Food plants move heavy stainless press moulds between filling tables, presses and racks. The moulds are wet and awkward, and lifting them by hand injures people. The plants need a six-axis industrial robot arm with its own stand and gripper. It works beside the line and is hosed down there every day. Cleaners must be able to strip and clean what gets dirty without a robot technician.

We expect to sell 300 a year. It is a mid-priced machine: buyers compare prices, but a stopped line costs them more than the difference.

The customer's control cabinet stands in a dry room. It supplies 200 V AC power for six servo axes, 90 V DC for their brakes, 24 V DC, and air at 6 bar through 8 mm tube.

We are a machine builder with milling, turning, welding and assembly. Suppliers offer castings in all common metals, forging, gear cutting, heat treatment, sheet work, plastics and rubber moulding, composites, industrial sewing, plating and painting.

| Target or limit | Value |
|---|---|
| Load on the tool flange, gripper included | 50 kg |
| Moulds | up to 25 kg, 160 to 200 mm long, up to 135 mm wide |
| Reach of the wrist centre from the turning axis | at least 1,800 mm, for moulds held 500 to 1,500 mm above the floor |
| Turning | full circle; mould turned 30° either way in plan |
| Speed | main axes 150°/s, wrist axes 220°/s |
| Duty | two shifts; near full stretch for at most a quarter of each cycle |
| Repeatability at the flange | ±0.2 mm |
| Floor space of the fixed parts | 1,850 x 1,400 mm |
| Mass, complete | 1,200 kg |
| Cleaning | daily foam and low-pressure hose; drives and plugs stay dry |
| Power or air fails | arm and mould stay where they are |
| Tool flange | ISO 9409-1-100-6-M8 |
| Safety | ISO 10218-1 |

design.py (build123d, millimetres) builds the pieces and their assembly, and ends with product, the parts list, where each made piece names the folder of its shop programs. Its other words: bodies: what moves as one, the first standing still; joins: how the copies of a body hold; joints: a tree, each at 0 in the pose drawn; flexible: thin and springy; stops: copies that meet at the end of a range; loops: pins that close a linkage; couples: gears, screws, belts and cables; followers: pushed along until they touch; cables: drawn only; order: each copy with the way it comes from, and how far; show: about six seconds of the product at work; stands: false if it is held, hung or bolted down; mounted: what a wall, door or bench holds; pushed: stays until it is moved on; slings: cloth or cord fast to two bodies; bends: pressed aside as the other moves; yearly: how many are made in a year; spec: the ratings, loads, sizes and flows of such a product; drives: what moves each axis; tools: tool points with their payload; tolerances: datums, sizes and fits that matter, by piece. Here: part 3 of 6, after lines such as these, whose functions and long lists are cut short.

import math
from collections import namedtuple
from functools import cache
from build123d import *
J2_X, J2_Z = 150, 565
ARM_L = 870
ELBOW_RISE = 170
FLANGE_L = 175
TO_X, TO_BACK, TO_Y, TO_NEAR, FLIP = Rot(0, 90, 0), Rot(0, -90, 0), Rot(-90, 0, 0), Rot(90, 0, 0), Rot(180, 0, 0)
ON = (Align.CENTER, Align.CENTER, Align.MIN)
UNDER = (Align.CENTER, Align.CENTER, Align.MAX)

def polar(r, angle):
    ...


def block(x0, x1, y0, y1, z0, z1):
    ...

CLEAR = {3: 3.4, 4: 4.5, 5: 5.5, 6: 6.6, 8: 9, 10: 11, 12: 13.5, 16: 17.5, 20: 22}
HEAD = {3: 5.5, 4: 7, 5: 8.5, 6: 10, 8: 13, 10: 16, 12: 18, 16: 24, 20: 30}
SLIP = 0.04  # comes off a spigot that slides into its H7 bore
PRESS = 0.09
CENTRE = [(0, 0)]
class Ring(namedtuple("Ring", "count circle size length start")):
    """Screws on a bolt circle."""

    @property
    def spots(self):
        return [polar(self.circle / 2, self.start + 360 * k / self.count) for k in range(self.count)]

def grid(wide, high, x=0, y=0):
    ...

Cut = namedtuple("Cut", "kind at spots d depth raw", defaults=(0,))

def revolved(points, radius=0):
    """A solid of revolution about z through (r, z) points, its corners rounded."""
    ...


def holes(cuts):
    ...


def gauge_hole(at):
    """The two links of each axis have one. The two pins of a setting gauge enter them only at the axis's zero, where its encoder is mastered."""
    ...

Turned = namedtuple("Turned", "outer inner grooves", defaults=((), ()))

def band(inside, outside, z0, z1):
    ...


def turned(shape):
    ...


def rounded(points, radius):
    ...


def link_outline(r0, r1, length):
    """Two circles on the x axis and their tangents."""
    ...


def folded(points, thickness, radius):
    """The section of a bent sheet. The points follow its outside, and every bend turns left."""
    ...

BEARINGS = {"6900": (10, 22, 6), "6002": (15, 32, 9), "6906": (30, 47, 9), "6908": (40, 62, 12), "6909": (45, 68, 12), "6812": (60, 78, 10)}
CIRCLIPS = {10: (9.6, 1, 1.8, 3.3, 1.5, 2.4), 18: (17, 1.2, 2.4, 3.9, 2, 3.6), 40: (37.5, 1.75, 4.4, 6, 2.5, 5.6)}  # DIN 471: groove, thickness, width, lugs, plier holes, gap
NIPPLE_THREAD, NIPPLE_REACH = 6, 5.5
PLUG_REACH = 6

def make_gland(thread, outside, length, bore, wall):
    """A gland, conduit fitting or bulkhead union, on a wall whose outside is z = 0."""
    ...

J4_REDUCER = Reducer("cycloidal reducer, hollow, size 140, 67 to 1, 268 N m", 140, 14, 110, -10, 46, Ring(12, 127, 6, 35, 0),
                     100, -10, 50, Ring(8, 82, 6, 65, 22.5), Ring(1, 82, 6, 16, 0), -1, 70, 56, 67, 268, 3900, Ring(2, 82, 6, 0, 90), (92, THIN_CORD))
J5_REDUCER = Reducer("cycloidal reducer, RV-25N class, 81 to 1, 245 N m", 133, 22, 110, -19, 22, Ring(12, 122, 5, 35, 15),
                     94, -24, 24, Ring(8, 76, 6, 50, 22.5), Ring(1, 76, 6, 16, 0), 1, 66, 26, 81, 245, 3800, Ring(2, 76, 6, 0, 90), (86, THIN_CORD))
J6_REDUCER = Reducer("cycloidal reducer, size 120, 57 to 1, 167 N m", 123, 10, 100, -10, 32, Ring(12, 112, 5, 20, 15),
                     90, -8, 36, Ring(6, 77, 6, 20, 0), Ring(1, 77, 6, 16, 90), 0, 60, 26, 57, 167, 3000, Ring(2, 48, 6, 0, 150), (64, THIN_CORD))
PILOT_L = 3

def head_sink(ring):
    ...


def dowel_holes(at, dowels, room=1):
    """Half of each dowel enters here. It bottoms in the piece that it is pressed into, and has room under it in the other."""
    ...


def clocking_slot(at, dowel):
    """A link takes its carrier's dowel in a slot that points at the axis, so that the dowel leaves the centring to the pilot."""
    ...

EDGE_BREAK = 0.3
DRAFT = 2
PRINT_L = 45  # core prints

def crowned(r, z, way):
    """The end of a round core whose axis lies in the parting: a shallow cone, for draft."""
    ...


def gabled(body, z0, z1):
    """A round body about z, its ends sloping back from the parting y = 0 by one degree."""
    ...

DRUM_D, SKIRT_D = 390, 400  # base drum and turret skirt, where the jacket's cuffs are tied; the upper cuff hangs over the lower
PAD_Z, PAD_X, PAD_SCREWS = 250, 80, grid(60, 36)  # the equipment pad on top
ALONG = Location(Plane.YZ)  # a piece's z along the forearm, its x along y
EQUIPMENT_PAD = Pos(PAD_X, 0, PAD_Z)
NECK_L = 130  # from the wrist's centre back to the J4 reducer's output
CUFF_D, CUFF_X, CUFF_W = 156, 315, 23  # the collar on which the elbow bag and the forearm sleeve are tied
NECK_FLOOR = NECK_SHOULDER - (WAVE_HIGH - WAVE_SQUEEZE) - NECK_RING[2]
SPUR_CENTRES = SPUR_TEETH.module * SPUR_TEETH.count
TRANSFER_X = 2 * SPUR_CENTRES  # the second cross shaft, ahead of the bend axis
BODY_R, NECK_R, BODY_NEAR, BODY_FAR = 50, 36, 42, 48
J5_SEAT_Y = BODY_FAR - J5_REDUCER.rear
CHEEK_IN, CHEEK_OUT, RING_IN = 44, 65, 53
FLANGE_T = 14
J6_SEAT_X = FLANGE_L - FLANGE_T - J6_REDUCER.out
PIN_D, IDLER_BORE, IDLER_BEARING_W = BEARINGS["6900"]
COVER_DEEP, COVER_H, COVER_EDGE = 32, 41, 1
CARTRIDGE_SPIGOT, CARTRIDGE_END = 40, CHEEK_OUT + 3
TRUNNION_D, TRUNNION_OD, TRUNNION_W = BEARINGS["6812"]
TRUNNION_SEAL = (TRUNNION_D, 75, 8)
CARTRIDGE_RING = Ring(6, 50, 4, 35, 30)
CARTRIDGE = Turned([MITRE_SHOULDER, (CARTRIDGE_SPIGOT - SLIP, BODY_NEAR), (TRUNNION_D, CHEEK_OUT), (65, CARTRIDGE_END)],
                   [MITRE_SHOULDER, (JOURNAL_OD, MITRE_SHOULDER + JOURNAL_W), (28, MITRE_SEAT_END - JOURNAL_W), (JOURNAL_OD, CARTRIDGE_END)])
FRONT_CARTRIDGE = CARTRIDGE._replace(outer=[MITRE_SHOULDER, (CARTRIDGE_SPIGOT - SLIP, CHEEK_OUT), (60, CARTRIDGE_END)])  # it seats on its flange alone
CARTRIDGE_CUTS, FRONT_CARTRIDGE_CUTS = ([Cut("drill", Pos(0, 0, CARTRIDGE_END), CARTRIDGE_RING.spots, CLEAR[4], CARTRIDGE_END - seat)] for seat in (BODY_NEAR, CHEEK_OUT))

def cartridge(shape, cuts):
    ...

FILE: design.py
def make_cartridge():
    return cartridge(CARTRIDGE, CARTRIDGE_CUTS)


def make_front_cartridge():
    return cartridge(FRONT_CARTRIDGE, FRONT_CARTRIDGE_CUTS)


def cartridge_seat(at, depth):
    return [Cut("seat", at, CENTRE, CARTRIDGE_SPIGOT, depth), Cut("tap", at, CARTRIDGE_RING.spots, 4, 10.5)]


SMALL_STOCK = 2.5
BEND_PORT, WRIST_CORE = 60, 54  # the opening that the bend gear passes, and the same as cast
NECK_FACE = Pos(-NECK_L, 0, 0) * ALONG * FLIP
BEND_FACE_AT = Pos(0, BODY_FAR, 0) * TO_Y
TRUNNION_FACE = Pos(0, -BODY_NEAR, 0) * TO_NEAR
SPIGOT_L = PILOT_L - 0.5
NECK_THROAT, PINION_ROOM = 59.5, 63  # the bend pinion passes the first, which is cut true to its bearings' seat, and runs in the second, which is cast
BODY_PORTS = [Pos(0, 0, BODY_R), Pos(0, 0, -BODY_R) * FLIP]  # grease inlet and outlet; both have flush plugs, as the fork sweeps over them
# Grease that has passed the J4 or the J5 reducer enters a hole in the face under its carrier, and leaves by a port in the rim.
OUTLET_IN = 9
WRIST_OUTLETS = [Pos(OUTLET_IN - NECK_L, 0, BODY_R), Pos(0, BODY_FAR - OUTLET_IN, BODY_R - 1)]
WRIST_BODY_JIG_CUTS = [*[Cut("nut", at, CENTRE, NIPPLE_THREAD, 19) for at in BODY_PORTS], gauge_hole(Pos(9 - NECK_L, 0, -BODY_R) * FLIP),
                       *[Cut("blind", Pos(0, 0, reducer.ways.circle / 2) * face, CENTRE, 4.5, OUTLET_IN) for face, reducer in ((NECK_FACE, J4_REDUCER), (BEND_FACE_AT, J5_REDUCER))],
                       *[Cut("tap", at, CENTRE, NIPPLE_THREAD, PLUG_REACH + 2) for at in WRIST_OUTLETS]]


def pilot_spigot(at, reducer):
    return [Cut("face", at * Pos(0, 0, SPIGOT_L), CENTRE, 2 * BODY_R + 6, 10, WRIST_CORE), Cut("spigot", at, CENTRE, reducer.pilot - SLIP, SPIGOT_L, 2 * BODY_R)]


WRIST_BODY_CUTS = [
    *pilot_spigot(NECK_FACE, J4_REDUCER),
    Cut("seat", NECK_FACE * Pos(0, 0, SPIGOT_L), CENTRE, BEARINGS["6908"][1], NECK_L + SPIGOT_L - NECK_FLOOR, WRIST_CORE),
    Cut("bore", NECK_FACE * Pos(0, 0, NECK_FLOOR - NECK_L), CENTRE, NECK_THROAT, 7, WRIST_CORE),
    clocking_slot(NECK_FACE, J4_REDUCER.dowels),
    clocking_slot(BEND_FACE_AT, J5_REDUCER.dowels),
    Cut("tap", NECK_FACE, J4_REDUCER.out_ring.spots, 6, 13.5),
    *pilot_spigot(BEND_FACE_AT, J5_REDUCER),
    Cut("bore", BEND_FACE_AT * Pos(0, 0, SPIGOT_L), CENTRE, BEND_PORT, 30, WRIST_CORE),
    Cut("tap", BEND_FACE_AT, J5_REDUCER.out_ring.spots, 6, 11),
    Cut("face", TRUNNION_FACE, CENTRE, 2 * BODY_R + 6, SMALL_STOCK, 1),
    *cartridge_seat(TRUNNION_FACE, 30),
]


def wrist_body_body():
    near, far = -BODY_NEAR - SMALL_STOCK, BODY_FAR + SPIGOT_L + SMALL_STOCK
    with BuildPart() as body:
        with Locations(TO_Y):
            add(revolved([(0, near), (BODY_R - 1.5, near), (BODY_R, 0), (BODY_R - 1.5, far), (0, far)]))
        with Locations(TO_X):
            neck = revolved([(0, -NECK_L - 20), (BODY_R, -NECK_L - 20), (BODY_R, 18 - NECK_L), (NECK_R, 27 - NECK_L), (NECK_R, 0), (0, 0)], 3)
            add(gabled(neck, -NECK_L - SPIGOT_L - SMALL_STOCK - 0.5, 10))
    return body.part


def wrist_body_core():
    r, room = WRIST_CORE / 2, BEND_PORT / 2 - 0.3
    with BuildPart() as core:
        with Locations(ALONG):
            add(revolved([*crowned(r, -NECK_L - PRINT_L, -1), (r, -36), (PINION_ROOM / 2, -28), (PINION_ROOM / 2, -25), (r, -20), (r, 0), (0, 0)]))
        with Locations(TO_Y):
            add(revolved([(0, -24), (room - 3, -24), (room + 2, -19), (room + 2, 32), (r, 38), (r, BODY_FAR + 5), (r - 2, BODY_FAR + PRINT_L), (0, BODY_FAR + PRINT_L)]))
    return core.part


def make_wrist_body():
    with BuildPart() as body:
        add(wrist_body_body())
        add(wrist_body_core(), mode=Mode.SUBTRACT)
        add(holes(WRIST_BODY_CUTS + WRIST_BODY_JIG_CUTS), mode=Mode.SUBTRACT)
    return body.part


# The bending housing is a fork: one cheek holds the J5 reducer's case, the other the trunnion bearing and the gear cover.
CHEEK_R, CHEEK_NOSE_R, RING_R = 50, 43, 67
FORK_GAP_R = BODY_R + 2.5
COVER_SCREWS = [polar(44.5, 125), polar(44.5, -125), (44, 39), (44, -39), (TRANSFER_X + 15, 35), (TRANSFER_X + 15, -35)]
COVER_PORTS = [(SPUR_CENTRES / 2, 22), (1.5 * SPUR_CENTRES, -20)]  # grease inlet and outlet
COVER_DOWELS, COVER_DOWEL_X = Ring(2, 80, 6, 16, 90), 30  # they set the idler's centres
J6_INLET = [(TRANSFER_X + 7, 13)]  # for the grease of the last mitre pair and the J6 reducer
BEND_HOUSING_JIG_CUTS = [gauge_hole(Pos(J6_SEAT_X - 8, 0, -J6_REDUCER.outside / 2) * FLIP)]
J5_SEAT = Pos(0, J5_SEAT_Y, 0) * TO_Y
J6_SEAT = Pos(J6_SEAT_X, 0, 0) * ALONG
CHEEK = Pos(0, -CHEEK_OUT, 0) * TO_NEAR

BEND_HOUSING_CUTS = [
    Cut("face", J5_SEAT, CENTRE, 300, 10),
    Cut("seat", J5_SEAT, CENTRE, J5_REDUCER.body, J5_SEAT_Y - RING_IN + 1, J5_REDUCER.body - 8),
    Cut("tap", J5_SEAT, J5_REDUCER.ring.spots, 5, 11),
    Cut("tap", J5_SEAT, J6_INLET, NIPPLE_THREAD, 9),
    Cut("drill", J5_SEAT, J6_INLET, 5, 57),
    Cut("face", CHEEK, CENTRE, 300, 10),
    dowel_holes(CHEEK * Pos(COVER_DOWEL_X, 0), COVER_DOWELS, 0),
    Cut("seat", CHEEK, CENTRE, TRUNNION_OD, TRUNNION_W, 64),
    Cut("seat", CHEEK * Pos(0, 0, -TRUNNION_W), CENTRE, TRUNNION_SEAL[1], TRUNNION_SEAL[2] + 0.5, 64),
    *cartridge_seat(CHEEK * Pos(TRANSFER_X, 0), 53),
    Cut("tap", CHEEK, COVER_SCREWS, 4, 10.5),
    Cut("face", J6_SEAT, CENTRE, 190, 10),
    Cut("seat", J6_SEAT, CENTRE, J6_REDUCER.body, 0.5 - J6_REDUCER.back, 44),
    Cut("tap", J6_SEAT, J6_REDUCER.ring.spots, 5, 11.5),
]


def bend_housing_body():
    r = J6_REDUCER.outside / 2
    with BuildPart() as body:
        extrude(Plane.XZ.offset(CHEEK_IN) * link_outline(CHEEK_R + 0.7, CHEEK_NOSE_R + 0.7, TRANSFER_X), amount=CHEEK_OUT - CHEEK_IN + SMALL_STOCK, taper=DRAFT)
        extrude(Plane.XZ.offset(-RING_IN) * link_outline(RING_R, 34, 88), amount=RING_IN - J5_SEAT_Y - SMALL_STOCK, taper=DRAFT)
        with Locations(Pos(TRANSFER_X, 0, 0) * TO_Y):
            add(revolved([(0, -CHEEK_IN - 1), (38, -CHEEK_IN - 1), (34, -28), (29, -19), (29, 34), (33, RING_IN + 1), (0, RING_IN + 1)]))  # bridge
        with Locations(TO_X):
            add(gabled(revolved([(0, TRANSFER_X), (26, TRANSFER_X), (44, 98), (r, 108), (r, 140), (0, 140)]), 0, J6_SEAT_X + SMALL_STOCK + 1))  # seat of the J6 reducer
        with Locations(TO_Y):
            add(band(0, 2 * FORK_GAP_R, -CHEEK_IN, RING_IN), mode=Mode.SUBTRACT)
    return body.part


def bend_housing_cores():
    with BuildPart() as bores:
        with Locations(TO_Y):
            add([band(0, 64, -CHEEK_OUT - 10, 0), band(0, J5_REDUCER.body - 8, 0, J5_SEAT_Y + 10)])
    with BuildPart() as chamber:
        with Locations(ALONG):
            add(revolved([(0, TRANSFER_X - 21), (12, TRANSFER_X - 21), (22, TRANSFER_X - 6), *crowned(22, J6_SEAT_X + 2 * PRINT_L, 1)]))
    return [bores.part, chamber.part]


def make_bend_housing():
    with BuildPart() as housing:
        add(bend_housing_body())
        add(bend_housing_cores(), mode=Mode.SUBTRACT)
        add(holes(BEND_HOUSING_CUTS + BEND_HOUSING_JIG_CUTS), mode=Mode.SUBTRACT)
    return housing.part


GEAR_COVER_CUTS = [
    Cut("bore", FLIP, CENTRE, 74, COVER_DEEP),
    Cut("bore", FLIP, [(TRANSFER_X, 0)], 66, COVER_DEEP),
    Cut("bore", FLIP, [(SPUR_CENTRES, 0)], 58, COVER_DEEP),
    dowel_holes(FLIP * Pos(COVER_DOWEL_X, 0), COVER_DOWELS),
    Cut("ream", Pos(0, 0, COVER_H), [(SPUR_CENTRES, 0)], PIN_D, COVER_H - COVER_DEEP),
    Cut("nut", Pos(0, 0, COVER_H), COVER_PORTS, NIPPLE_THREAD, COVER_H - COVER_DEEP),
    Cut("drill", Pos(0, 0, COVER_H), COVER_SCREWS, CLEAR[4], COVER_H),
]


def make_gear_cover():
    with BuildPart() as cover:
        extrude(link_outline(CHEEK_R, CHEEK_NOSE_R, TRANSFER_X), amount=COVER_H)
        chamfer(cover.faces().sort_by(Axis.Z)[-1].edges(), COVER_EDGE)
        add(holes(GEAR_COVER_CUTS), mode=Mode.SUBTRACT)
    return cover.part


CAP_T, CAP_H, CAP_ROOM = 4, 12, 5
J5_INLET = [(0, 28)]  # for the J5 reducer's grease
BEND_CAP = Turned([0, (J5_REDUCER.outside, CAP_T), (110, CAP_H)])
BEND_CAP_CUTS = [Cut("bore", FLIP, CENTRE, 100, CAP_ROOM), Cut("drill", Pos(0, 0, CAP_T), J5_REDUCER.ring.spots, CLEAR[5], CAP_T),
                 Cut("nut", Pos(0, 0, CAP_H), J5_INLET, NIPPLE_THREAD, CAP_H - CAP_ROOM)]


def make_bend_cap():
    with BuildPart() as cap:
        add(turned(BEND_CAP))
        add(holes(BEND_CAP_CUTS), mode=Mode.SUBTRACT)
    return cap.part


# The tool's face follows ISO 9409-1-100-6-M8: a 125 h8 rim, a 63 H7 recess, six M8 and an 8 H7 dowel hole on a 100 circle.
TOOL_RING, TOOL_RIM, TOOL_RECESS, TOOL_DOWEL, TOOL_DOWEL_D = Ring(6, 100, 8, 25, 0), 125, 63, [(0, 50)], 8
TOOL_DOWEL_L, TOOL_DOWEL_IN = 16, 10  # it is shut in between two blind holes
TOOL_FLANGE = Turned([-SPIGOT_L, (J6_REDUCER.pilot - SLIP, 0), (TOOL_RIM, FLANGE_T)])
TOOL_FACE = Pos(0, 0, FLANGE_T)
TOOL_FLANGE_CUTS = [
    Cut("seat", TOOL_FACE, CENTRE, TOOL_RECESS, 6),
    Cut("bore", TOOL_FACE, J6_REDUCER.out_ring.spots, 11, head_sink(J6_REDUCER.out_ring)),
    Cut("drill", TOOL_FACE, J6_REDUCER.out_ring.spots, CLEAR[6], FLANGE_T),
    Cut("nut", TOOL_FACE, TOOL_RING.spots, TOOL_RING.size, FLANGE_T),
    Cut("dowel", TOOL_FACE, TOOL_DOWEL, TOOL_DOWEL_D, TOOL_DOWEL_IN),
    clocking_slot(FLIP * Rot(0, 0, 180), J6_REDUCER.dowels),
]
J6_OUTLET_Z = 4.5  # grease that has passed the J6 reducer enters the spigot and leaves at the rim
J6_OUTLET = Rot(0, 0, J6_REDUCER.ways.start) * Pos(TOOL_RIM / 2, 0, J6_OUTLET_Z) * TO_X
TOOL_FLANGE_JIG_CUTS = [gauge_hole(Pos(0, -TOOL_RIM / 2, FLANGE_T / 2) * TO_NEAR),
                        Cut("blind", J6_OUTLET, CENTRE, 4, (TOOL_RIM - J6_REDUCER.ways.circle) / 2), Cut("tap", J6_OUTLET, CENTRE, NIPPLE_THREAD, PLUG_REACH + 1),
                        Cut("blind", Pos(*J6_REDUCER.ways.spots[0], -SPIGOT_L) * FLIP, CENTRE, 4.5, SPIGOT_L + J6_OUTLET_Z - 1.5)]


def make_tool_flange():
    with BuildPart() as flange:
        add(turned(TOOL_FLANGE))
        add(holes(TOOL_FLANGE_CUTS + TOOL_FLANGE_JIG_CUTS), mode=Mode.SUBTRACT)
    return flange.part


# ---------------------------------------------------------------- cage gripper: open below, it clamps a block between its pusher and its end jaw
CAGE_W, CAGE_T = 212, 4  # between the side frames
MOUNT_T, CROSS_T = 12, 10
CAGE_BACK, CAGE_END = FLANGE_L + MOUNT_T, 650
CAGE_BOTTOM, CAGE_DECK, CAGE_TOP, CAGE_STEP_X = -230, -36, -16, 304
MOUNT_TOP, MOUNT_TOP_W = 66, 170
CONDUIT_D, CONDUIT_THREAD, FITTING_L = 32, 25, 42
CONDUIT_PORTS = [(-150, -73), (150, -73)]
EAR = 30
INSERT_L, INSERT_PITCH, FITTING_BORE = 12, 8, 19  # a rubber insert seals each conduit round its two hoses or leads
ACCESS_D = 12  # holes that let a straight driver through to the screws inside the cage
MOUNT_PLATE_CUTS = [Cut("drill", Pos(0, 0, MOUNT_T), TOOL_RING.spots, CLEAR[TOOL_RING.size], MOUNT_T),
                    Cut("jig dowel", Pos(*TOOL_DOWEL[0]) * FLIP, CENTRE, TOOL_DOWEL_D, TOOL_DOWEL_L - TOOL_DOWEL_IN)]
CAGE_BAYS, CAGE_TIERS, CAGE_NOSE = [(372, 434), (446, 570), (582, 640)], [(-212, -90), (-78, -28)], 10
CAGE_WINDOWS = [(*bay, *tier) for bay in CAGE_BAYS for tier in CAGE_TIERS] + [(216, 278, -190, -105)]  # x0, x1, z0, z1
HOSE_HOLE, HOSE_HOLE_D, GROMMET_BORE = (228, -73), 20, 15
SIDE_COVER, SIDE_COVER_SIZE, SIDE_COVER_T = (247, -127), (96, 166), 2
SIDE_COVER_SCREWS = grid(80, 84, 0, -18)
SIDE_FRAME_CUTS = [Cut("nut", Pos(*SIDE_COVER, CAGE_T), SIDE_COVER_SCREWS, 4, CAGE_T)]
BRACE_L, BRACE_Y, DECK_W = 98, 76, 66  # the flange's lower screws are driven between the two decks
BULKHEAD_X, PUSHER_X, PUSHER_W, PUSHER_T = 362, 432, CAGE_W - 8, 12
JAW_TOP = -84
CROSS_BARS_X, CROSS_BAR = (330, 440, CAGE_END - CAGE_NOSE - 7), 12
GUIDES, GUIDE_D = [(-82, -195), (82, -195)], 12
GUIDE_L = CAGE_END - BULKHEAD_X - CROSS_T  # a rod goes in through the end jaw, where it floats, and is screwed to the bulkhead alone
GUIDE_ROD = Turned([0, (GUIDE_D, GUIDE_L)])
GUIDE_ROD_CUTS = [Cut("tap", FLIP, CENTRE, 6, 14)]
# Nothing stands out of the pusher's face: the bushes' circlips and the rod's low-head screw lie in counterbores.
BUSH_D, BUSH_SEAT = 18, PUSHER_T - 3.5
LOW_HEAD, PUSHER_SCREW_L = 6, 20  # DIN 7984 M10
PUSHER_WEB = PUSHER_T - LOW_HEAD - 0.5
GUIDE_BUSH = Turned([-22, (24, 0), (BUSH_D + PRESS, PUSHER_T - 0.2)], [-22, (GUIDE_D + 0.25, PUSHER_T - 0.2)], [(CIRCLIPS[BUSH_D][0], BUSH_SEAT, BUSH_SEAT + CIRCLIPS[BUSH_D][1] + 0.1)])
CYLINDER_Z, CYLINDER_W, CYLINDER_L, CYLINDER_STROKE, CYLINDER_ROD, ROD_OUT = -150, 75.5, 129, 80, 16, 34  # ISO 21287, bore 63
CYLINDER_SCREWS, PORT_IN, PORT_L = grid(56.5, 56.5), 8.2, 16
# A non-return valve in the clamping port keeps the grip if a hose tears. Air at the opening port unlocks it through a short pilot tube
HOLD_H, HOLD_OUT, PILOT_RISE = 32, 22, 10
HOLD_INLET = Pos(-HOLD_OUT, CYLINDER_W / 2 + HOLD_H - 10, PORT_IN) * TO_BACK
OPEN_INLET = Pos(0, CYLINDER_W / 2 + PORT_L, CYLINDER_L - PORT_IN) * TO_Y
CYLINDER_CUTS = [Cut("tap", Pos(0, 0, CYLINDER_L), CYLINDER_SCREWS, 8, 16)]
PISTON_ROD_CUTS = [Cut("tap", Pos(), CENTRE, 10, 18)]
PUSHER_OUT = PUSHER_X - BULKHEAD_X - ROD_OUT
PUSHER_CUTS = [Cut("ream", Pos(0, 0, PUSHER_T), GUIDES, BUSH_D, PUSHER_T), Cut("drill", Pos(0, 0, PUSHER_T), [(0, CYLINDER_Z)], CLEAR[10], PUSHER_T),
               Cut("bore", Pos(0, 0, PUSHER_T), GUIDES, 28, PUSHER_T - BUSH_SEAT), Cut("bore", Pos(0, 0, PUSHER_T), [(0, CYLINDER_Z)], HEAD[10] + 1, PUSHER_T - PUSHER_WEB)]
# The rods' holes in jaw and bulkhead are drilled in one jig, after welding.
END_JAW_CUTS = [Cut("drill", Pos(0, 0, CROSS_T), GUIDES, GUIDE_D + 0.2, CROSS_T)]
BULKHEAD_CUTS = [Cut("drill", Pos(0, 0, CROSS_T), GUIDES, CLEAR[6], CROSS_T), Cut("drill", Pos(0, CYLINDER_Z, CROSS_T), CYLINDER_SCREWS, CLEAR[8], CROSS_T)]
# Pusher and jaw are faced with rubber, whose slots let the water out. At a wet friction of 0.4 they hold 1340 N; a block of 28 kg asks 800 N in an emergency stop
GRIP_SIZE, GRIP_T, GRIP_Z = (132, 138), 5, (JAW_TOP + CAGE_BOTTOM) / 2
GRIP_SLOT, GRIP_SLOTS_Y, GRIP_CORNER = (112, 5), (-55, -43, 43, 55), 6
DRIVER_WAYS = CYLINDER_SCREWS + CENTRE
GRIP_HOLES = [(0, CYLINDER_Z, HEAD[10] + 2), *[(y, CYLINDER_Z + z, ACCESS_D) for y, z in CYLINDER_SCREWS]]


def make_mount_plate():
    side, (ear_y, ear_z) = CAGE_W / 2 + CAGE_T, CONDUIT_PORTS[1]
    half = [(side, CAGE_BOTTOM - 8), (side, ear_z - EAR), (ear_y + EAR, ear_z - EAR), (ear_y + EAR, ear_z + EAR), (side, CAGE_DECK + 10), (MOUNT_TOP_W / 2, MOUNT_TOP)]
    with BuildPart() as plate:
        with BuildSketch():
            add(rounded(half + [(-y, z) for y, z in half[::-1]], 6))
            with Locations(CONDUIT_PORTS):
                Circle(CONDUIT_THREAD / 2 + 0.2, mode=Mode.SUBTRACT)
            with Locations(GUIDES):
                Circle(ACCESS_D / 2, mode=Mode.SUBTRACT)
        extrude(amount=MOUNT_T)
        chamfer(plate.faces().filter_by(Plane.XY).edges(), EDGE_BREAK)
        add(holes(MOUNT_PLATE_CUTS), mode=Mode.SUBTRACT)
    return plate.part


@cache
def make_side_frame():
    with BuildPart() as frame:
        with BuildSketch():
            add(rounded([(CAGE_BACK, CAGE_BOTTOM), (CAGE_END, CAGE_BOTTOM), (CAGE_END, CAGE_TOP - CAGE_NOSE), (CAGE_END - CAGE_NOSE, CAGE_TOP), (CAGE_STEP_X + CAGE_TOP - CAGE_DECK, CAGE_TOP),
                         (CAGE_STEP_X, CAGE_DECK), (CAGE_BACK, CAGE_DECK)], 2))
            for x0, x1, z0, z1 in CAGE_WINDOWS:
                with Locations(((x0 + x1) / 2, (z0 + z1) / 2)):
                    RectangleRounded(x1 - x0, z1 - z0, 5, mode=Mode.SUBTRACT)
            with Locations(HOSE_HOLE):
                Circle(HOSE_HOLE_D / 2 + 4, mode=Mode.SUBTRACT)  # clears the cover's grommet
        extrude(amount=CAGE_T)
        chamfer(frame.faces().filter_by(Plane.XY).edges(), EDGE_BREAK)
        add(holes(SIDE_FRAME_CUTS), mode=Mode.SUBTRACT)
    return frame.part


@cache
def make_side_cover():
    with BuildPart() as cover:
        with BuildSketch():
            RectangleRounded(*SIDE_COVER_SIZE, 26)
            with Locations(SIDE_COVER_SCREWS):
                Circle(CLEAR[4] / 2, mode=Mode.SUBTRACT)
            with Locations(Vector(HOSE_HOLE) - Vector(SIDE_COVER)):
                Circle(HOSE_HOLE_D / 2, mode=Mode.SUBTRACT)
        extrude(amount=SIDE_COVER_T)
    return cover.part


@cache
def make_cage_deck():
    with BuildPart() as deck:
        with BuildSketch():
            Rectangle(CAGE_STEP_X - CAGE_BACK, DECK_W, align=(Align.MIN, Align.CENTER))
        extrude(amount=CAGE_T)
    return deck.part


@cache
def make_cage_brace():
    with BuildPart() as brace:
        with BuildSketch():
            Polygon((0, 0), (BRACE_L, 0), (BRACE_L, 4), (4, BRACE_L), (0, BRACE_L), align=None)
        extrude(amount=CAGE_T)
    return brace.part


@cache
def make_cross_bar():
    with BuildPart() as bar:
        Box(CROSS_BAR, CAGE_W, CROSS_BAR)
    return bar.part


def cross_plate(wide, thickness, cuts=(), rod_slot=0, access=()):
    with BuildPart() as plate:
        with BuildSketch():
            with Locations((0, (JAW_TOP + CAGE_BOTTOM) / 2)):
                RectangleRounded(wide, JAW_TOP - CAGE_BOTTOM, 2)
            if rod_slot:
                with Locations((0, CAGE_BOTTOM)):
                    SlotCenterToCenter(2 * (CYLINDER_Z - CAGE_BOTTOM), rod_slot, rotation=90, mode=Mode.SUBTRACT)
            for y, z in access:
                with Locations((y, CYLINDER_Z + z)):
                    Circle(ACCESS_D / 2, mode=Mode.SUBTRACT)
        extrude(amount=thickness)
        for hole in holes(cuts):
            add(hole, mode=Mode.SUBTRACT)
    return plate.part


def make_bulkhead():
    return cross_plate(CAGE_W, CROSS_T, BULKHEAD_CUTS, CYLINDER_ROD + 6)


def make_end_jaw():
    return cross_plate(CAGE_W, CROSS_T, END_JAW_CUTS, access=DRIVER_WAYS)


def make_pusher():
    return cross_plate(PUSHER_W, PUSHER_T, PUSHER_CUTS)


@cache
def make_grip_pad():
    with BuildPart() as pad:
        with BuildSketch():
            with Locations((0, GRIP_Z)):
                RectangleRounded(*GRIP_SIZE, GRIP_CORNER)
            with Locations([(y, GRIP_Z) for y in GRIP_SLOTS_Y]):
                SlotCenterToCenter(*GRIP_SLOT, rotation=90, mode=Mode.SUBTRACT)
            for y, z, d in GRIP_HOLES:
                with Locations((y, z)):
                    Circle(d / 2, mode=Mode.SUBTRACT)
        extrude(amount=GRIP_T)
    return pad.part


def make_pusher_screw():
    with BuildPart() as screw:
        add(turned(Turned([-PUSHER_SCREW_L, (10, 0), (HEAD[10], LOW_HEAD)])))
        with BuildSketch(Plane.XY.offset(LOW_HEAD)):
            RegularPolygon(3.5, 6, major_radius=False)
        extrude(amount=-4.5, mode=Mode.SUBTRACT)
    return screw.part


def make_sealing_insert(lead):
    with BuildPart() as insert:
        Cylinder((FITTING_BORE + PRESS) / 2, INSERT_L, align=UNDER)
        with GridLocations(INSERT_PITCH, 0, 2, 1):
            Hole(lead / 2)
    return insert.part


@cache
def make_guide_rod():
    with BuildPart() as rod:
        add(turned(GUIDE_ROD))
        add(holes(GUIDE_ROD_CUTS), mode=Mode.SUBTRACT)
    return rod.part


@cache
def make_guide_bush():
    return turned(GUIDE_BUSH)


def make_air_cylinder():
    with BuildPart() as body:
        with BuildSketch():
            RectangleRounded(CYLINDER_W, CYLINDER_W, 6.5)
            with GridLocations(CYLINDER_W, 0, 2, 1):
                Rectangle(9, 5.2, mode=Mode.SUBTRACT)  # T-slots for the position switches
            with GridLocations(CYLINDER_W - 6, 0, 2, 1):
                Rectangle(3, 6.5, mode=Mode.SUBTRACT)
        extrude(amount=CYLINDER_L)
        with Locations(OPEN_INLET):
            Cylinder(6.5, PORT_L, align=UNDER)  # push-in fitting with a branch for the pilot tube
        with Locations(Pos(0, CYLINDER_W / 2, PORT_IN) * TO_Y):
            Cylinder(7.5, HOLD_H, align=ON)  # non-return valve, its hand vent on top
        with Locations(HOLD_INLET):
            Cylinder(6.5, HOLD_OUT, align=UNDER)
        with Locations(Pos(0, CYLINDER_W / 2 + PILOT_RISE, PORT_IN)):
            Cylinder(2, CYLINDER_L - 2 * PORT_IN, align=ON)  # pilot tube
        add([band(0, CYLINDER_ROD + 0.1, 2 * PORT_IN, CYLINDER_L), *holes(CYLINDER_CUTS)], mode=Mode.SUBTRACT)
    return body.part


def make_piston_rod():
    with BuildPart() as rod:
        Cylinder(CYLINDER_ROD / 2, CYLINDER_L + ROD_OUT - 2 * PORT_IN - 0.5, align=UNDER)
        add(holes(PISTON_ROD_CUTS), mode=Mode.SUBTRACT)
    return rod.part


# A switch's set screw bears on the slot's floor and lifts it against the lips.
SWITCH_CUTS = [Cut("nut", Pos(0, 0, 22) * TO_BACK, CENTRE, 3, 4.2)]


@cache
def make_position_switch():
    with BuildPart() as switch:
        add([block(0, 4.2, -2.5, 2.5, 0, 28), block(1.5, 4.2, -3.2, 3.2, 0, 28)])
        add(holes(SWITCH_CUTS), mode=Mode.SUBTRACT)
    return switch.part


# ---------------------------------------------------------------- valve box, on the elbow's near side
BOX_BACK_Y = -270
BOX_X, BOX_Z, BOX_SIZE, LID_DEEP = 79, 197, (250, 218, 104), 24
BOX_T, BOX_BEND, LID_PLAY = 1.5, 1.5, 0.3
GASKET_T, GASKET_GAP, GASKET_W = 3, 2, 10  # closed-cell foam in the lid
LID_SIZE = (BOX_SIZE[0] + 2 * (BOX_T + LID_PLAY), BOX_SIZE[1] + 2 * (BOX_T + LID_PLAY), LID_DEEP)
LID_Z = BOX_SIZE[2] + GASKET_GAP + BOX_T
SEAM_GAP = 0.1  # where two walls meet, before welding
# Four screws draw the lid onto its gasket, until its ears lie on those of the box. The ears are welded on, so that no wall is pierced.
LID_SCREWS_X, EAR_W, EAR_T, EAR_OUT = (-100, 100), 18, 4, 6.5
BOX_EAR_CUTS = [Cut("nut", Pos(0, 0, EAR_T), CENTRE, 5, EAR_T)]
BONDED_SEAL = (6.7, 11, 1)  # under the heads of the four screws that pass the back wall
BOX = Pos(BOX_X, BOX_BACK_Y, BOX_Z) * TO_NEAR
BOX_SCREWS = grid(50, 34, PAD_X - BOX_X, 5)
BOX_GLANDS, GLAND_THREAD, GLAND_L = [(-40, 45), (10, 45), (52, 45), (90, 45)], 16, 22  # along the bottom wall, and out from the back
BOX_ELBOWS = [(-72, 58, 24), (-8, 22, 70)]  # along the top wall, out from the back, and the outlet's height
ELBOW_REACH = 44
VALVE_AT, VALVE_SCREWS = (-54, -40), [(-8, -9), (8, -9)]
BOARD_AT, BOARD_SIZE, BOARD_T, STANDOFF_L, STANDOFF_D = (62, -55), (80, 56), 1.6, 10, 4.2
VALVE_H, VALVE_PORT_X, VALVE_PORT_Y, COIL_X, COIL_PLUG_Y = 18, 9.5, 27.5, 49, -36
VALVE_INLET = Pos(0, 2, VALVE_H + 14)
TERMINALS = {"supply": (-12, -16), "signals": (18, -16), "grip": (-18, 16), "release": (-8, 16), "open": (2, 16), "shut": (18, 16)}
BOARD_SCREWS = grid(BOARD_SIZE[0] - 10, BOARD_SIZE[1] - 10)
BACKING_T, BRACKET_T, BRACKET_BEND, BRACKET_W = 5, 10, 20, 84
CLAMP_AT, CLAMP_SIZE, CLAMP_HOLES = (151, 157), (30, 58, 85), (22, 60)
CLAMP_SCREWS = [(0, -22.5), (0, 22.5)]
BACKING_OUTLINE = [(-122, -122), (160, -122), (168, 190), (132, 190), (100, 109), (-122, 109)]
BACKING_PLATE_CUTS = [Cut("nut", Pos(*CLAMP_AT, BACKING_T), CLAMP_SCREWS, 5, BACKING_T)]
BRACKET_FOLDS = [(32, PAD_Z + BRACKET_T), (BOX_BACK_Y + BACKING_T, PAD_Z + BRACKET_T), (BOX_BACK_Y + BACKING_T, BOX_Z - 24)]  # y, z
BOX_BRACKET_CUTS = [Cut("drill", EQUIPMENT_PAD * Pos(0, 0, BRACKET_T), PAD_SCREWS, CLEAR[8], BRACKET_T), Cut("nut", BOX * Pos(0, 0, -BACKING_T), BOX_SCREWS, 6, BRACKET_T)]


def box_wall(size, side, x, z):
    """A place on the outside of the top (1) or bottom (-1) wall."""
    return Pos(x, side * size[1] / 2, z) * (TO_Y if side > 0 else TO_NEAR)


STANDOFFS = [(x + u, y + v) for (x, y), screws in ((BOARD_AT, BOARD_SCREWS), (VALVE_AT, VALVE_SCREWS)) for u, v in screws]
BOX_BACK_HOLES = [(*spot, CLEAR[6]) for spot in BOX_SCREWS] + [(*spot, STANDOFF_D) for spot in STANDOFFS]
BOX_WALL_HOLES = [(-1, x, z, GLAND_THREAD + 0.4) for x, z in BOX_GLANDS] + [(1, x, z, CONDUIT_THREAD + 0.4) for x, z, _ in BOX_ELBOWS]


def tray(size, back_holes=(), wall_holes=()):
    """A sheet with four walls folded up. The long walls cover the edges of the short ones."""
    wide, high, deep = size
    with BuildPart() as sheet:
        for plane, span, length, short in ((Plane.XZ, wide, high, BOX_T + SEAM_GAP), (Plane.YZ, high, wide, 0)):
            section = folded([(-span / 2, deep), (-span / 2, 0), (span / 2, 0), (span / 2, deep)], BOX_T, BOX_BEND)
            extrude(plane * section, amount=length / 2 - BOX_T - BOX_BEND, both=True)
            with BuildSketch(plane):
                with Locations([(side * (span - BOX_T) / 2, deep) for side in (1, -1)]):
                    Rectangle(BOX_T, deep - BOX_T - BOX_BEND, align=(Align.CENTER, Align.MAX))
            extrude(amount=length / 2 - short, both=True)
        chamfer([edge for edge in sheet.edges().group_by(Axis.Z)[-1] if edge.length > 2 * BOX_T], EDGE_BREAK)
        for hole in [Pos(x, y) * band(0, d, 0, BOX_T) for x, y, d in back_holes] + [box_wall(size, side, x, z) * band(0, d, -BOX_T, 0) for side, x, z, d in wall_holes]:
            add(hole, mode=Mode.SUBTRACT)
    return sheet.part


def make_valve_box():
    # The four corner seams and their bend reliefs are welded shut, as are the lid's; the beads are not drawn
    return tray(BOX_SIZE, BOX_BACK_HOLES, BOX_WALL_HOLES)


def make_box_lid():
    return tray(LID_SIZE)


def ear(reach, cuts):
    """reach: from the screw to the wall."""
    with BuildPart() as tab:
        with BuildSketch() as outline:
            with Locations((0, -reach)):
                Rectangle(EAR_W, reach + EAR_OUT, align=(Align.CENTER, Align.MIN))
            fillet(outline.vertices().group_by(Axis.Y)[-1], 5)
        extrude(amount=EAR_T)
        add(holes(cuts), mode=Mode.SUBTRACT)
    return tab.part


@cache
def make_box_ear():
    return ear(EAR_OUT + BOX_T + LID_PLAY, BOX_EAR_CUTS)


@cache
def make_lid_ear():
    return ear(EAR_OUT, [Cut("drill", Pos(0, 0, EAR_T), CENTRE, CLEAR[5], EAR_T)])


@cache
def make_standoff():
    """Blind, so that it shuts its hole."""
    with BuildPart() as standoff:
        Cylinder(STANDOFF_D / 2, STANDOFF_L, align=ON)
        add(band(0, 3, 1, STANDOFF_L), mode=Mode.SUBTRACT)
    return standoff.part


def make_lid_gasket():
    with BuildPart() as gasket:
        with BuildSketch():
            RectangleRounded(BOX_SIZE[0] + 2 * LID_PLAY, BOX_SIZE[1] + 2 * LID_PLAY, 2)
            RectangleRounded(BOX_SIZE[0] - 2 * GASKET_W, BOX_SIZE[1] - 2 * GASKET_W, 4, mode=Mode.SUBTRACT)
        extrude(amount=GASKET_T)
    return gasket.part


def make_box_vent():
    """It lets the valve's exhaust out of the box."""
    with BuildPart() as vent:
        add([make_gland(GLAND_THREAD, 20, GLAND_L, 10, BOX_T), band(0, 12, GLAND_L - 3, GLAND_L)])
        with Locations(Pos(0, 0, 12) * TO_X, Pos(0, 0, 12) * TO_Y):
            Hole(2.5)
    return vent.part


def make_backing_plate():
    with BuildPart() as plate:
        with BuildSketch():
            add(rounded(BACKING_OUTLINE, 12))
            with Locations(BOX_SCREWS):
                Circle(CLEAR[6] / 2, mode=Mode.SUBTRACT)
        extrude(amount=BACKING_T)
        chamfer(plate.faces().filter_by(Plane.XY).edges(), EDGE_BREAK)
        add(holes(BACKING_PLATE_CUTS), mode=Mode.SUBTRACT)
    return plate.part


def make_box_bracket():
    with BuildPart() as bracket:
        extrude(Plane.YZ.offset(PAD_X) * folded(BRACKET_FOLDS, BRACKET_T, BRACKET_BEND), amount=BRACKET_W / 2, both=True)
        add(holes(BOX_BRACKET_CUTS), mode=Mode.SUBTRACT)
    return bracket.part


def make_conduit_clamp():
    with BuildPart() as clamp:
        Box(*CLAMP_SIZE, align=ON)
        fillet(clamp.edges().filter_by(Axis.Z), 5)
        with Locations(*[Pos(0, 0, z) * TO_X for z in CLAMP_HOLES]):
            Hole(CONDUIT_D / 2 + 0.2)
        with Locations(CLAMP_SCREWS):
            Hole(CLEAR[5] / 2)
    return clamp.part


def make_conduit_elbow(rise):
    with BuildPart() as elbow:
        add(make_gland(CONDUIT_THREAD, 30, rise, 19, BOX_T))
        with Locations(Pos(-19, 0, rise) * TO_X):
            add(revolved([(0, 0), (18, 0), (18, 40), (21, 44), (21, ELBOW_REACH + 19), (0, ELBOW_REACH + 19)], 2))
        with Locations(Pos(0, 0, rise) * TO_X):
            add([band(0, 26, -13, ELBOW_REACH), band(0, CONDUIT_D + 0.4, 22, ELBOW_REACH)], mode=Mode.SUBTRACT)
        add(band(0, 19, 0, rise), mode=Mode.SUBTRACT)
    return elbow.part


def make_solenoid_valve():
    with BuildPart() as valve:
        Box(70, 27, VALVE_H, align=ON)
        with GridLocations(2 * COIL_X, 0, 2, 1):
            add([block(-14, 14, -13, 13, 0.5, VALVE_H - 0.5), block(-8, 8, COIL_PLUG_Y, -13, 1, VALVE_H - 1)])  # the two coils and their plugs
        with Locations(*[Pos(x, VALVE_PORT_Y, VALVE_H / 2) * TO_Y for x in (-VALVE_PORT_X, VALVE_PORT_X)], VALVE_INLET):
            Cylinder(6.5, 14, align=UNDER)  # push-in fittings
        with Locations(*[Pos(x, -13.5, VALVE_H / 2) * TO_NEAR for x in (-16, 16)]):
            Cone(6, 4, 18, align=ON)  # silencers
        with Locations(VALVE_SCREWS):
            Hole(1.65)
    return valve.part


def make_terminal_board():
    with BuildPart() as board:
        with BuildSketch():
            Rectangle(*BOARD_SIZE)
            with Locations(BOARD_SCREWS):
                Circle(1.6, mode=Mode.SUBTRACT)
        extrude(amount=BOARD_T)
    return board.part


# ---------------------------------------------------------------- jacket
# Coated cloth takes no double curve, so each half of a bag is sewn from flat-cut pieces. It is drawn as one, without the allowances, which are turned in
CLOTH, WEBBING = 1, 2
SEAM_ALLOWANCE, EASE = 6, 0.02  # the pieces are cut fuller by this share, which falls in folds
# Round the J2 and J3 reducers each bag ends in a round neck, which reaches into the arm's sleeve. The harness travels round inside it
BAG_Y, SLEEVE_Y = 170, 155
J2_NECK_R, J3_NECK_R = 217, 230
NECK_FLARE, NECK_BLEND = 70, 20
WAIST_Z = 335  # seam across the far side of the turret bag
BASE_MOUTH_X = -300  # the base jacket is open here, round the connector panel
FAR = 2000

# rows: place along the link, the two seams across it, depth to the near and the far side, fullness of each (2 is an ellipse)
# folds: from, to, half width, height; swells: side, centre, radius, run-out, gain in depth; part: the steps that a band covers; neck: x, z, radius
Bag = namedtuple("Bag", "rows folds swells upright seam_y step part neck", defaults=((), False, 0, 20, slice(None), None))
BASE_BAG = Bag(
    [(2, -305, 296, 296, 296, 9, 9), (30, -308, 298, 298, 298, 8, 8), (125, -312, 298, 296, 296, 7, 7), (165, -304, 292, 290, 290, 7, 7),
     (192, -284, 276, 276, 276, 6, 6), (203, -240, 238, 238, 238, 3.5, 3.5), (209, -208, 208, 208, 208, 2.1, 2.1), (216, -195.5, 195.5, 195.5, 195.5, 2, 2)],
    [((135, -290), (150, 290), 16, 9), ((60, -280), (95, 120), 22, -7), ((20, 235), (190, 255), 20, -9), ((15, -190), (180, -250), 22, -8), ((25, -60), (50, 290), 14, 5)],
    upright=True, step=12)
TURRET_BAG = Bag(
    [(260, -200.5, 200.5, 200.5, 200.5, 2, 2), (285, -246, 216, 229, 200, 2.4, 2.2), (345, -297, 250, 285, 144, 3.2, 3.3), (400, -316, 278, 300, 136, 3.5, 4),
     (465, -331, 306, 308, 136, 3.6, 7), (550, -334, 328, 310, 136, 3.6, 7), (592, -303, 328, 306, 136, 3.6, 7), (645, -216, 310, 296, 136, 3.6, 6),
     (695, -92, 280, 274, 134, 3.6, 4.5), (732, 20, 244, 205, 128, 3, 4), (747, 85, 205, 100, 85, 2.4, 3), (752, 145, 145, 0, 0, 2, 2)],
    [((285, -200), (385, 290), 16, -24), ((325, -240), (420, 280), 18, 10), ((660, -200), (360, 55), 24, -22), ((640, -130), (390, 90), 28, 12),
     ((700, 85), (480, -55), 22, -13), ((735, 245), (520, 160), 20, -20), ((620, -260), (290, -160), 26, 16), ((640, 270), (330, 120), 24, 14)],
    upright=True, step=14)
TURRET_NECK = TURRET_BAG._replace(folds=(), neck=(J2_X, J2_Z, J2_NECK_R), step=9)  # its far half, drawn taut
SLEEVE_SEAM_Y = 235
SLEEVE_WAIST = (491, -112, 176, 62, 82, 3.5, 3)
SLEEVE_FOLDS = [((690, 60), (440, 105), 16, 11), ((540, 110), (200, -80), 16, 12), ((400, -60), (120, -215), 18, 10), ((660, -40), (380, -70), 18, 9), ((660, 150), (330, 110), 16, 7)]
SHOULDER_BAG = Bag(
    [(-238, -20, -20, 0, 0, 2, 2), (-232, -75, 35, 44, 40, 3, 2.5), (-205, -145, 110, 58, 70, 4, 3), (-150, -210, 176, 58, 84, 5, 3.5), (-70, -243, 227, 58, 90, 5, 3.5),
     (48, -254, 236, 58, 92, 5, 3.5), (177, -243, 200, 58, 92, 5, 3.5), (317, -212, 172, 60, 88, 4, 3), (417, -157, 168, 62, 84, 3.5, 3), (465, -122, 172, 62, 82, 3.5, 3), SLEEVE_WAIST],
    SLEEVE_FOLDS, [(-1, (0, 0), 200, 50, 1.3)], seam_y=SLEEVE_SEAM_Y)
ARM_BAG = Bag(
    [SLEEVE_WAIST, (578, -112, 194, 62, 82, 4, 3), (630, -128, 200, 60, 83, 5, 3.5), (680, -174, 208, 58, 84, 5, 3.5), (760, -234, 238, 58, 86, 5, 3.5), (870, -258, 258, 58, 86, 5, 3.5),
     (960, -238, 238, 58, 85, 5, 3.5), (1030, -198, 198, 58, 80, 5, 3.5), (1088, -132, 132, 58, 66, 4, 3), (1116, -58, 58, 46, 38, 3, 2.5), (1122, 0, 0, 0, 0, 2, 2)],
    SLEEVE_FOLDS, [(-1, (ARM_L, 0), 212, 50, 1.3)], seam_y=SLEEVE_SEAM_Y)
BRACKET_SPOUT = (80, 240)  # the valve box's bracket leaves the elbow bag here
ELBOW_BAG = Bag(
    [(-391, 45, 45, 0, 0, 2, 2), (-384, -5, 90, 62, 55, 2.2, 2.5), (-345, -90, 160, 150, 108, 2.6, 4), (-311, -178, 224, 185, 122, 2.8, 5), (-270, -208, 278, 208, 127, 3, 6),
     (-217, -234, 306, 226, 128, 3.2, 6), (-112, -280, 311, 238, 128, 3.2, 6), (7, -297, 310, 242, 128, 3.2, 6), (96, -287, 308, 240, 127, 3.2, 6), (176, -240, 303, 228, 124, 3.2, 5),
     (228, -178, 296, 200, 118, 3, 4), (262, -110, 282, 160, 108, 2.7, 3), (281, -20, 270, 116, 96, 2.3, 2.4), (294, 72, 261, 92, 88, 2, 2), (315, 91.5, 248.5, 78.5, 78.5, 2, 2)],
    [((-310, 185), (-60, 70), 20, -16), ((-300, -75), (-20, 35), 26, 12), ((-220, -170), (40, -60), 22, 13), ((-30, -60), (190, -200), 22, 12), ((-90, 100), (170, -170), 20, -12),
     ((205, 30), (145, -250), 20, -20), ((-170, 295), (-105, 80), 22, -16), ((-200, -215), (150, -215), 40, -22), ((-200, 110), (-10, -130), 20, -10),
     ((-125, 80), (-275, -165), 14, 8), ((-170, 85), (-290, -50), 14, 7), ((-105, 45), (-190, -115), 14, 7), ((-290, 165), (-130, 115), 14, -8)],
    [(-1, BRACKET_SPOUT, 50, 75, 0.7)], step=16)
ELBOW_NECK = ELBOW_BAG._replace(folds=(), neck=(0, 0, J3_NECK_R), step=14)
FORE_BAG = Bag(
    [(338, -78.5, 78.5, 78.5, 78.5, 2, 2), (365, -80, 86, 82, 82, 2, 2), (420, -77, 84, 80, 80, 2, 2), (560, -75, 83, 78, 78, 2, 2), (720, -77, 81, 78, 78, 2, 2),
     (815, -77, 82, 79, 79, 2, 2), (860, -76, 79, 77, 77, 2, 2), (925, -75, 75, 75, 75, 2, 2)],
    [((360, 55), (620, -30), 12, 6), ((600, 45), (760, -15), 11, -7), ((650, 65), (800, 10), 11, 6), ((420, -45), (640, -58), 10, -5), ((470, 62), (640, 15), 10, -4)], step=24)
WRIST_BAG = Bag(
    [(-128, -132.8, 39.6, 81, 81, 2, 2), (-107, -134, 74, 100, 102, 2.3, 2.3), (-54, -143, 101, 120, 124, 2.6, 2.6), (7, -143, 100, 124, 128, 2.7, 2.7), (50, -134, 111, 122, 124, 2.7, 2.7),
     (75, -122, 101, 121, 114, 2.6, 2.4), (100, -104, 88, 118, 98, 2.5, 2.2), (124, -84, 76, 111, 78, 2.3, 2), (137, -68, 68, 82, 68, 2, 2), (148, -50.5, 50.5, 50.5, 50.5, 2, 2)],
    [((-100, 70), (-85, -125), 9, -7), ((20, 95), (75, 10), 9, -7), ((-70, -60), (50, -105), 12, 5), ((-60, 70), (20, 20), 12, 4)], step=10)
WRIST_BAND = WRIST_BAG._replace(part=slice(23, 25))
NEAR_SIDE, FAR_SIDE = -1, 1
ROUND_STEPS = 60
STRIP, PATCH = 4, 5  # steps along and round one face of the cloth


def stations(bag):
    """The rows at even steps, on curves that never overshoot them."""
    rows = bag.rows
    steps = [math.hypot(b[0] - a[0], max(abs(v - u) for u, v in zip(a[1:5], b[1:5]))) for a, b in zip(rows, rows[1:])]
    rates = [[(v - u) / h for u, v in zip(a, b)] for a, b, h in zip(rows, rows[1:], steps)]
    slopes = [rates[0], *([2 * p * q / (p + q) if p * q > 0 else 0 for p, q in zip(a, b)] for a, b in zip(rates, rates[1:])), rates[-1]]
    count = STRIP * round(sum(steps) / bag.step / STRIP)
    for i in range(count + 1):
        s, k = i * sum(steps) / count, 0
        while k < len(steps) - 1 and s > steps[k]:
            s, k = s - steps[k], k + 1
        t, h = s / steps[k], steps[k]
        yield [(1 + 2 * t) * (1 - t) ** 2 * a + t * (1 - t) ** 2 * h * p + t * t * (3 - 2 * t) * b + t * t * (t - 1) * h * q
               for a, b, p, q in zip(rows[k], rows[k + 1], slopes[k], slopes[k + 1])]

def drape(bag, side, along, across, depth):
    """The depth of the cloth at one place, with its folds and swells."""
    rise = 0
    for (a0, c0), (a1, c1), width, height in bag.folds:
        length = math.hypot(a1 - a0, c1 - c0)
        u = ((along - a0) * (a1 - a0) + (across - c0) * (c1 - c0)) / length**2
        v = ((along - a0) * (c1 - c0) - (across - c0) * (a1 - a0)) / length
        if 0 < u < 1:
            rise += height * math.sin(math.pi * u) * math.exp(-((v / width) ** 2))
    depth += rise * min(depth / 80, 1)
    for where, centre, radius, run_out, gain in bag.swells:
        t = min(max((radius + run_out - math.dist(centre, (along, across))) / run_out, 0), 1)
        depth *= 1 + gain * t**3 * (10 - 15 * t + 6 * t * t) * (where == side)
    return depth


def necked(neck, point):
    """What lies inside the neck's circle is turned up to form the neck; from the seam it flares out to that circle."""
    x, z, radius = neck
    out = Vector(point.X - x, 0, point.Z - z)
    inside = radius - max(NECK_FLARE - point.Y, 0) ** 2 / NECK_FLARE - out.length
    turned_up = max(inside, 0) + max(NECK_BLEND - abs(inside), 0) ** 2 / (4 * NECK_BLEND)
    return point + out * min(turned_up / out.length, 1) + Vector(0, 0.6 * turned_up, 0)


def net(bag, side, lift):
    """Rows of points on one half of a bag, lifted off its inside."""
    rows = []
    for along, low, high, near, far, n_near, n_far in list(stations(bag))[bag.part]:
        depth, n = (near, n_near) if side == NEAR_SIDE else (far, n_far)
        row = []
        for j in range(ROUND_STEPS + 1):
            c, s = polar(1, 180 * j / ROUND_STEPS)
            r = (abs(c) ** n + abs(s) ** n) ** (-1 / n)
            across = (low + high) / 2 + (high - low) / 2 * r * c
            y = bag.seam_y + side * r * s * drape(bag, side, along, across, depth)
            row.append(Vector(across, y, along) if bag.upright else Vector(along, y, across))
        rows.append([necked(bag.neck, point) for point in row] if bag.neck else row)
    axis, last, lifted = Vector(0, 0, 1) if bag.upright else Vector(1, 0, 0), len(rows) - 1, []
    for i, row in enumerate(rows):
        if (row[0] - row[-1]).length < 1e-3:
            lifted.append([row[0] + axis * (lift if i else -lift)])
            continue
        lifted.append([])
        for j, point in enumerate(row):
            normal = (row[min(j + 1, ROUND_STEPS)] - row[max(j - 1, 0)]).cross(rows[min(i + 1, last)][j] - rows[max(i - 1, 0)][j]).normalized()
            normal *= side if bag.upright else -side
            way = normal - axis * normal.dot(axis) * (i in (0, last)) - Vector(0, normal.Y * (j in (0, ROUND_STEPS)), 0)
            lifted[-1].append(point + way * (lift / way.dot(normal)))
    return lifted


def controls(points, span):
    """Control points of Bezier curves, span steps long, that follow the points and meet without a kink."""
    drawn = [points[0], *(b * 2 - (a + c) / 2 for a, b, c in zip(points, points[1:], points[2:])), points[-1]]
    return [(drawn[k - 1] + drawn[k + 1]) / 2 if 0 < k < len(drawn) - 1 and k % span == 0 else point for k, point in enumerate(drawn)]


def skin(rows):
    rings = [controls(row if row[1:] else row * (ROUND_STEPS + 1), PATCH) for row in rows]
    lines = [controls(line, STRIP) for line in zip(*rings)]
    return [Face.make_bezier_surface([line[i:i + STRIP + 1] for line in lines[j:j + PATCH + 1]]) for i in range(0, len(rows) - 1, STRIP) for j in range(0, ROUND_STEPS, PATCH)]


# One panel: a half of a bag, or the part of it that lies in a box; layer 1 is sewn on top of the bag, layer -1 inside it.
Panel = namedtuple("Panel", "bag side box layer cuts", defaults=(None, 0, ()))
LEAD_HOLES = [Cut("drill", Location(Plane.XZ.offset(235)), [(210, -70), (246, -49), (222, 215)], 18, 110)]  # for the valve box's two leads and its hose
ZIP = 12  # half its width. Each bag opens from one mouth to the other by a zip; the slit over it is not drawn
TURRET_FACE_Y, BASE_CORNER_X, WELT_W = -225, 262, 10  # two seams are bound on the outside
BASE_RIM_Z, TURRET_GIRTH_Z, SLEEVE_FACE_Y, WRIST_SEAMS_X = 180, 550, 295, (-60, 50, 124)
PANELS = {
    "base_jacket_near": Panel(BASE_BAG, NEAR_SIDE, (BASE_MOUTH_X, FAR, -FAR, FAR, -FAR, FAR)),
    "base_jacket_far": Panel(BASE_BAG, FAR_SIDE, (BASE_MOUTH_X, FAR, -FAR, FAR, -FAR, FAR)),
    "turret_jacket_near": Panel(TURRET_BAG, NEAR_SIDE),
    "turret_jacket_far": Panel(TURRET_NECK, FAR_SIDE, (-FAR, FAR, -FAR, BAG_Y, WAIST_Z, FAR)),
    "turret_jacket_skirt": Panel(TURRET_NECK, FAR_SIDE, (-FAR, FAR, -FAR, FAR, -FAR, WAIST_Z)),
    "shoulder_jacket_near": Panel(SHOULDER_BAG, NEAR_SIDE, (-FAR, FAR, SLEEVE_Y, FAR, -FAR, FAR)),
    "shoulder_jacket_far": Panel(SHOULDER_BAG, FAR_SIDE),
    "arm_jacket_near": Panel(ARM_BAG, NEAR_SIDE, (-FAR, FAR, SLEEVE_Y, FAR, -FAR, FAR)),
    "arm_jacket_far": Panel(ARM_BAG, FAR_SIDE),
    "elbow_jacket_near": Panel(ELBOW_BAG, NEAR_SIDE, (-FAR, FAR, BOX_BACK_Y + BACKING_T + 0.5, FAR, -FAR, FAR), cuts=LEAD_HOLES),
    "elbow_jacket_far": Panel(ELBOW_NECK, FAR_SIDE, (-FAR, FAR, -FAR, BAG_Y, -FAR, FAR)),
    "forearm_jacket_near": Panel(FORE_BAG, NEAR_SIDE),
    "forearm_jacket_far": Panel(FORE_BAG, FAR_SIDE),
    "wrist_jacket_near": Panel(WRIST_BAG, NEAR_SIDE),
    "wrist_jacket_far": Panel(WRIST_BAG, FAR_SIDE),
    "wrist_band_near": Panel(WRIST_BAND, NEAR_SIDE, layer=1),
    "wrist_band_far": Panel(WRIST_BAND, FAR_SIDE, layer=1),
    "rear_tab": Panel(FORE_BAG, NEAR_SIDE, (342, 404, -FAR, FAR, -66, -32), 1),
    "front_tab": Panel(FORE_BAG, NEAR_SIDE, (651, 757, -FAR, FAR, -68, -42), 1),
    "arm_tab": Panel(ARM_BAG, NEAR_SIDE, (585, 628, SLEEVE_Y, FAR, -106, -55), 1),
    "turret_welt": Panel(TURRET_BAG, NEAR_SIDE, (-FAR, FAR, TURRET_FACE_Y - WELT_W / 2, TURRET_FACE_Y + WELT_W / 2, -FAR, FAR), 1),
    "base_welt": Panel(BASE_BAG, NEAR_SIDE, (BASE_CORNER_X - WELT_W / 2, BASE_CORNER_X + WELT_W / 2, -FAR, -150, -FAR, FAR), 1),
    "base_zip": Panel(BASE_BAG, FAR_SIDE, (-ZIP, ZIP, DRUM_D / 2 + 3, FAR, -FAR, FAR), -1),
    "turret_zip": Panel(TURRET_NECK, FAR_SIDE, (J2_X - ZIP, J2_X + ZIP, -FAR, BAG_Y, 274, J2_Z), -1),
    "shoulder_zip": Panel(SHOULDER_BAG, NEAR_SIDE, (0, FAR, SLEEVE_Y, FAR, -ZIP, ZIP), -1),
    "arm_zip": Panel(ARM_BAG, NEAR_SIDE, (0, ARM_L, SLEEVE_Y, FAR, -ZIP, ZIP), -1),
    "elbow_zip": Panel(ELBOW_NECK, FAR_SIDE, (0, CUFF_X - 4, -FAR, BAG_Y, ELBOW_RISE - ZIP, ELBOW_RISE + ZIP), -1),
    "forearm_zip": Panel(FORE_BAG, FAR_SIDE, (CUFF_X + CUFF_W + 6, FAR, -FAR, FAR, -ZIP, ZIP), -1),
    "wrist_zip": Panel(WRIST_BAG, FAR_SIDE, (-124, 145, -FAR, FAR, -2 * ZIP, 0), -1),
}
# The planes along which a half is seamed from its flat pieces. Beyond the y of "face" it is one piece, and the rest are the gussets round that; ring: x, z and radius of a round seam
Seams = namedtuple("Seams", "x y z face ring", defaults=((), (), (), None, None))
SEAMS = {
    "base_jacket_near": Seams(x=[BASE_CORNER_X], z=[BASE_RIM_Z]),
    "base_jacket_far": Seams(x=[0, BASE_CORNER_X], z=[BASE_RIM_Z]),
    "turret_jacket_near": Seams(z=[TURRET_GIRTH_Z], face=TURRET_FACE_Y),
    "turret_welt": Seams(z=[TURRET_GIRTH_Z]),
    "turret_jacket_far": Seams(x=[J2_X], y=[100], ring=(J2_X, J2_Z, J2_NECK_R + 2)),
    "turret_jacket_skirt": Seams(x=[J2_X]),
    "shoulder_jacket_near": Seams(y=[185], z=[0]),
    "shoulder_jacket_far": Seams(z=[0], face=SLEEVE_FACE_Y),
    "arm_jacket_near": Seams(y=[195], z=[0], ring=(ARM_L, 0, 260)),
    "arm_jacket_far": Seams(z=[0], face=SLEEVE_FACE_Y),
    "elbow_jacket_near": Seams(x=[BRACKET_SPOUT[0]], face=-150, ring=(*BRACKET_SPOUT, 114)),
    "elbow_jacket_far": Seams(x=[0], y=[80, 130], z=[ELBOW_RISE]),
    "wrist_jacket_near": Seams(x=WRIST_SEAMS_X),
    "wrist_jacket_far": Seams(x=WRIST_SEAMS_X, z=[-ZIP]),
}


def cloth(name):
    bag, side, box, layer, cuts = PANELS[name]
    inner, outer = net(bag, side, layer * CLOTH), net(bag, side, (layer + 1) * CLOTH)
    sides = skin(inner) + skin(outer)
    mouths = [i for i in (0, -1) if inner[i][1:]]
    rims = [e for f in sides for e in f.edges() if e.length > 1e-3] + [Edge.make_line(inner[i][j], outer[i][j]) for i in mouths for j in (0, -1)]
    planes = [(1, bag.seam_y)] + [(2, inner[i][0].Z) if bag.upright else (0, inner[i][0].X) for i in mouths]
    hems = [Face(w) for k, at in planes for w in Wire.combine([e for e in rims if abs(tuple(e @ 0.5)[k] - at) < 1e-3], tol=1e-4)]
    with BuildPart() as panel:
        add(Solid(Shell(sides + hems)))
        if box:
            add(block(*box), mode=Mode.INTERSECT)
        if cuts:
            add(holes(cuts), mode=Mode.SUBTRACT)
    return panel.part


def make_base_jacket_near():
    return cloth("base_jacket_near")


def make_base_jacket_far():
    return cloth("base_jacket_far")


def make_turret_jacket_near():
    return cloth("turret_jacket_near")


def make_turret_jacket_far():
    return cloth("turret_jacket_far")


def make_turret_jacket_skirt():
    return cloth("turret_jacket_skirt")


def make_shoulder_jacket_near():
    return cloth("shoulder_jacket_near")


def make_shoulder_jacket_far():
    return cloth("shoulder_jacket_far")


def make_arm_jacket_near():
    return cloth("arm_jacket_near")


def make_arm_jacket_far():
    return cloth("arm_jacket_far")


def make_elbow_jacket_near():
    return cloth("elbow_jacket_near")


def make_elbow_jacket_far():
    return cloth("elbow_jacket_far")


def make_forearm_jacket_near():
    return cloth("forearm_jacket_near")


def make_forearm_jacket_far():
    return cloth("forearm_jacket_far")


def make_wrist_jacket_near():
    return cloth("wrist_jacket_near")


def make_wrist_jacket_far():
    return cloth("wrist_jacket_far")


def make_wrist_band_near():
    return cloth("wrist_band_near")


def make_wrist_band_far():
    return cloth("wrist_band_far")


def make_rear_tab():
    return cloth("rear_tab")


def make_front_tab():
    return cloth("front_tab")


def make_arm_tab():
    return cloth("arm_tab")


def make_turret_welt():
    return cloth("turret_welt")


def make_base_welt():
    return cloth("base_welt")


def make_zip(link):
    return cloth(f"{link}_zip")


# A gathered end of the jacket: a pleated cone along z. Radius at the root; radii of valleys and tips, and their centre, at the free edge.
Ruff = namedtuple("Ruff", "root valley tip centre height pleats box")
RUFFS = {
    "shoulder_ruff": Ruff(228, 260, 302, (0, -40), 65, 34, (150, FAR, -205, 150, -FAR, FAR)),
    "wrist_ruff": Ruff(52.1, 119, 137, (-28, 0), 30, 18, None),
}
WRIST_RUFF_X = 156
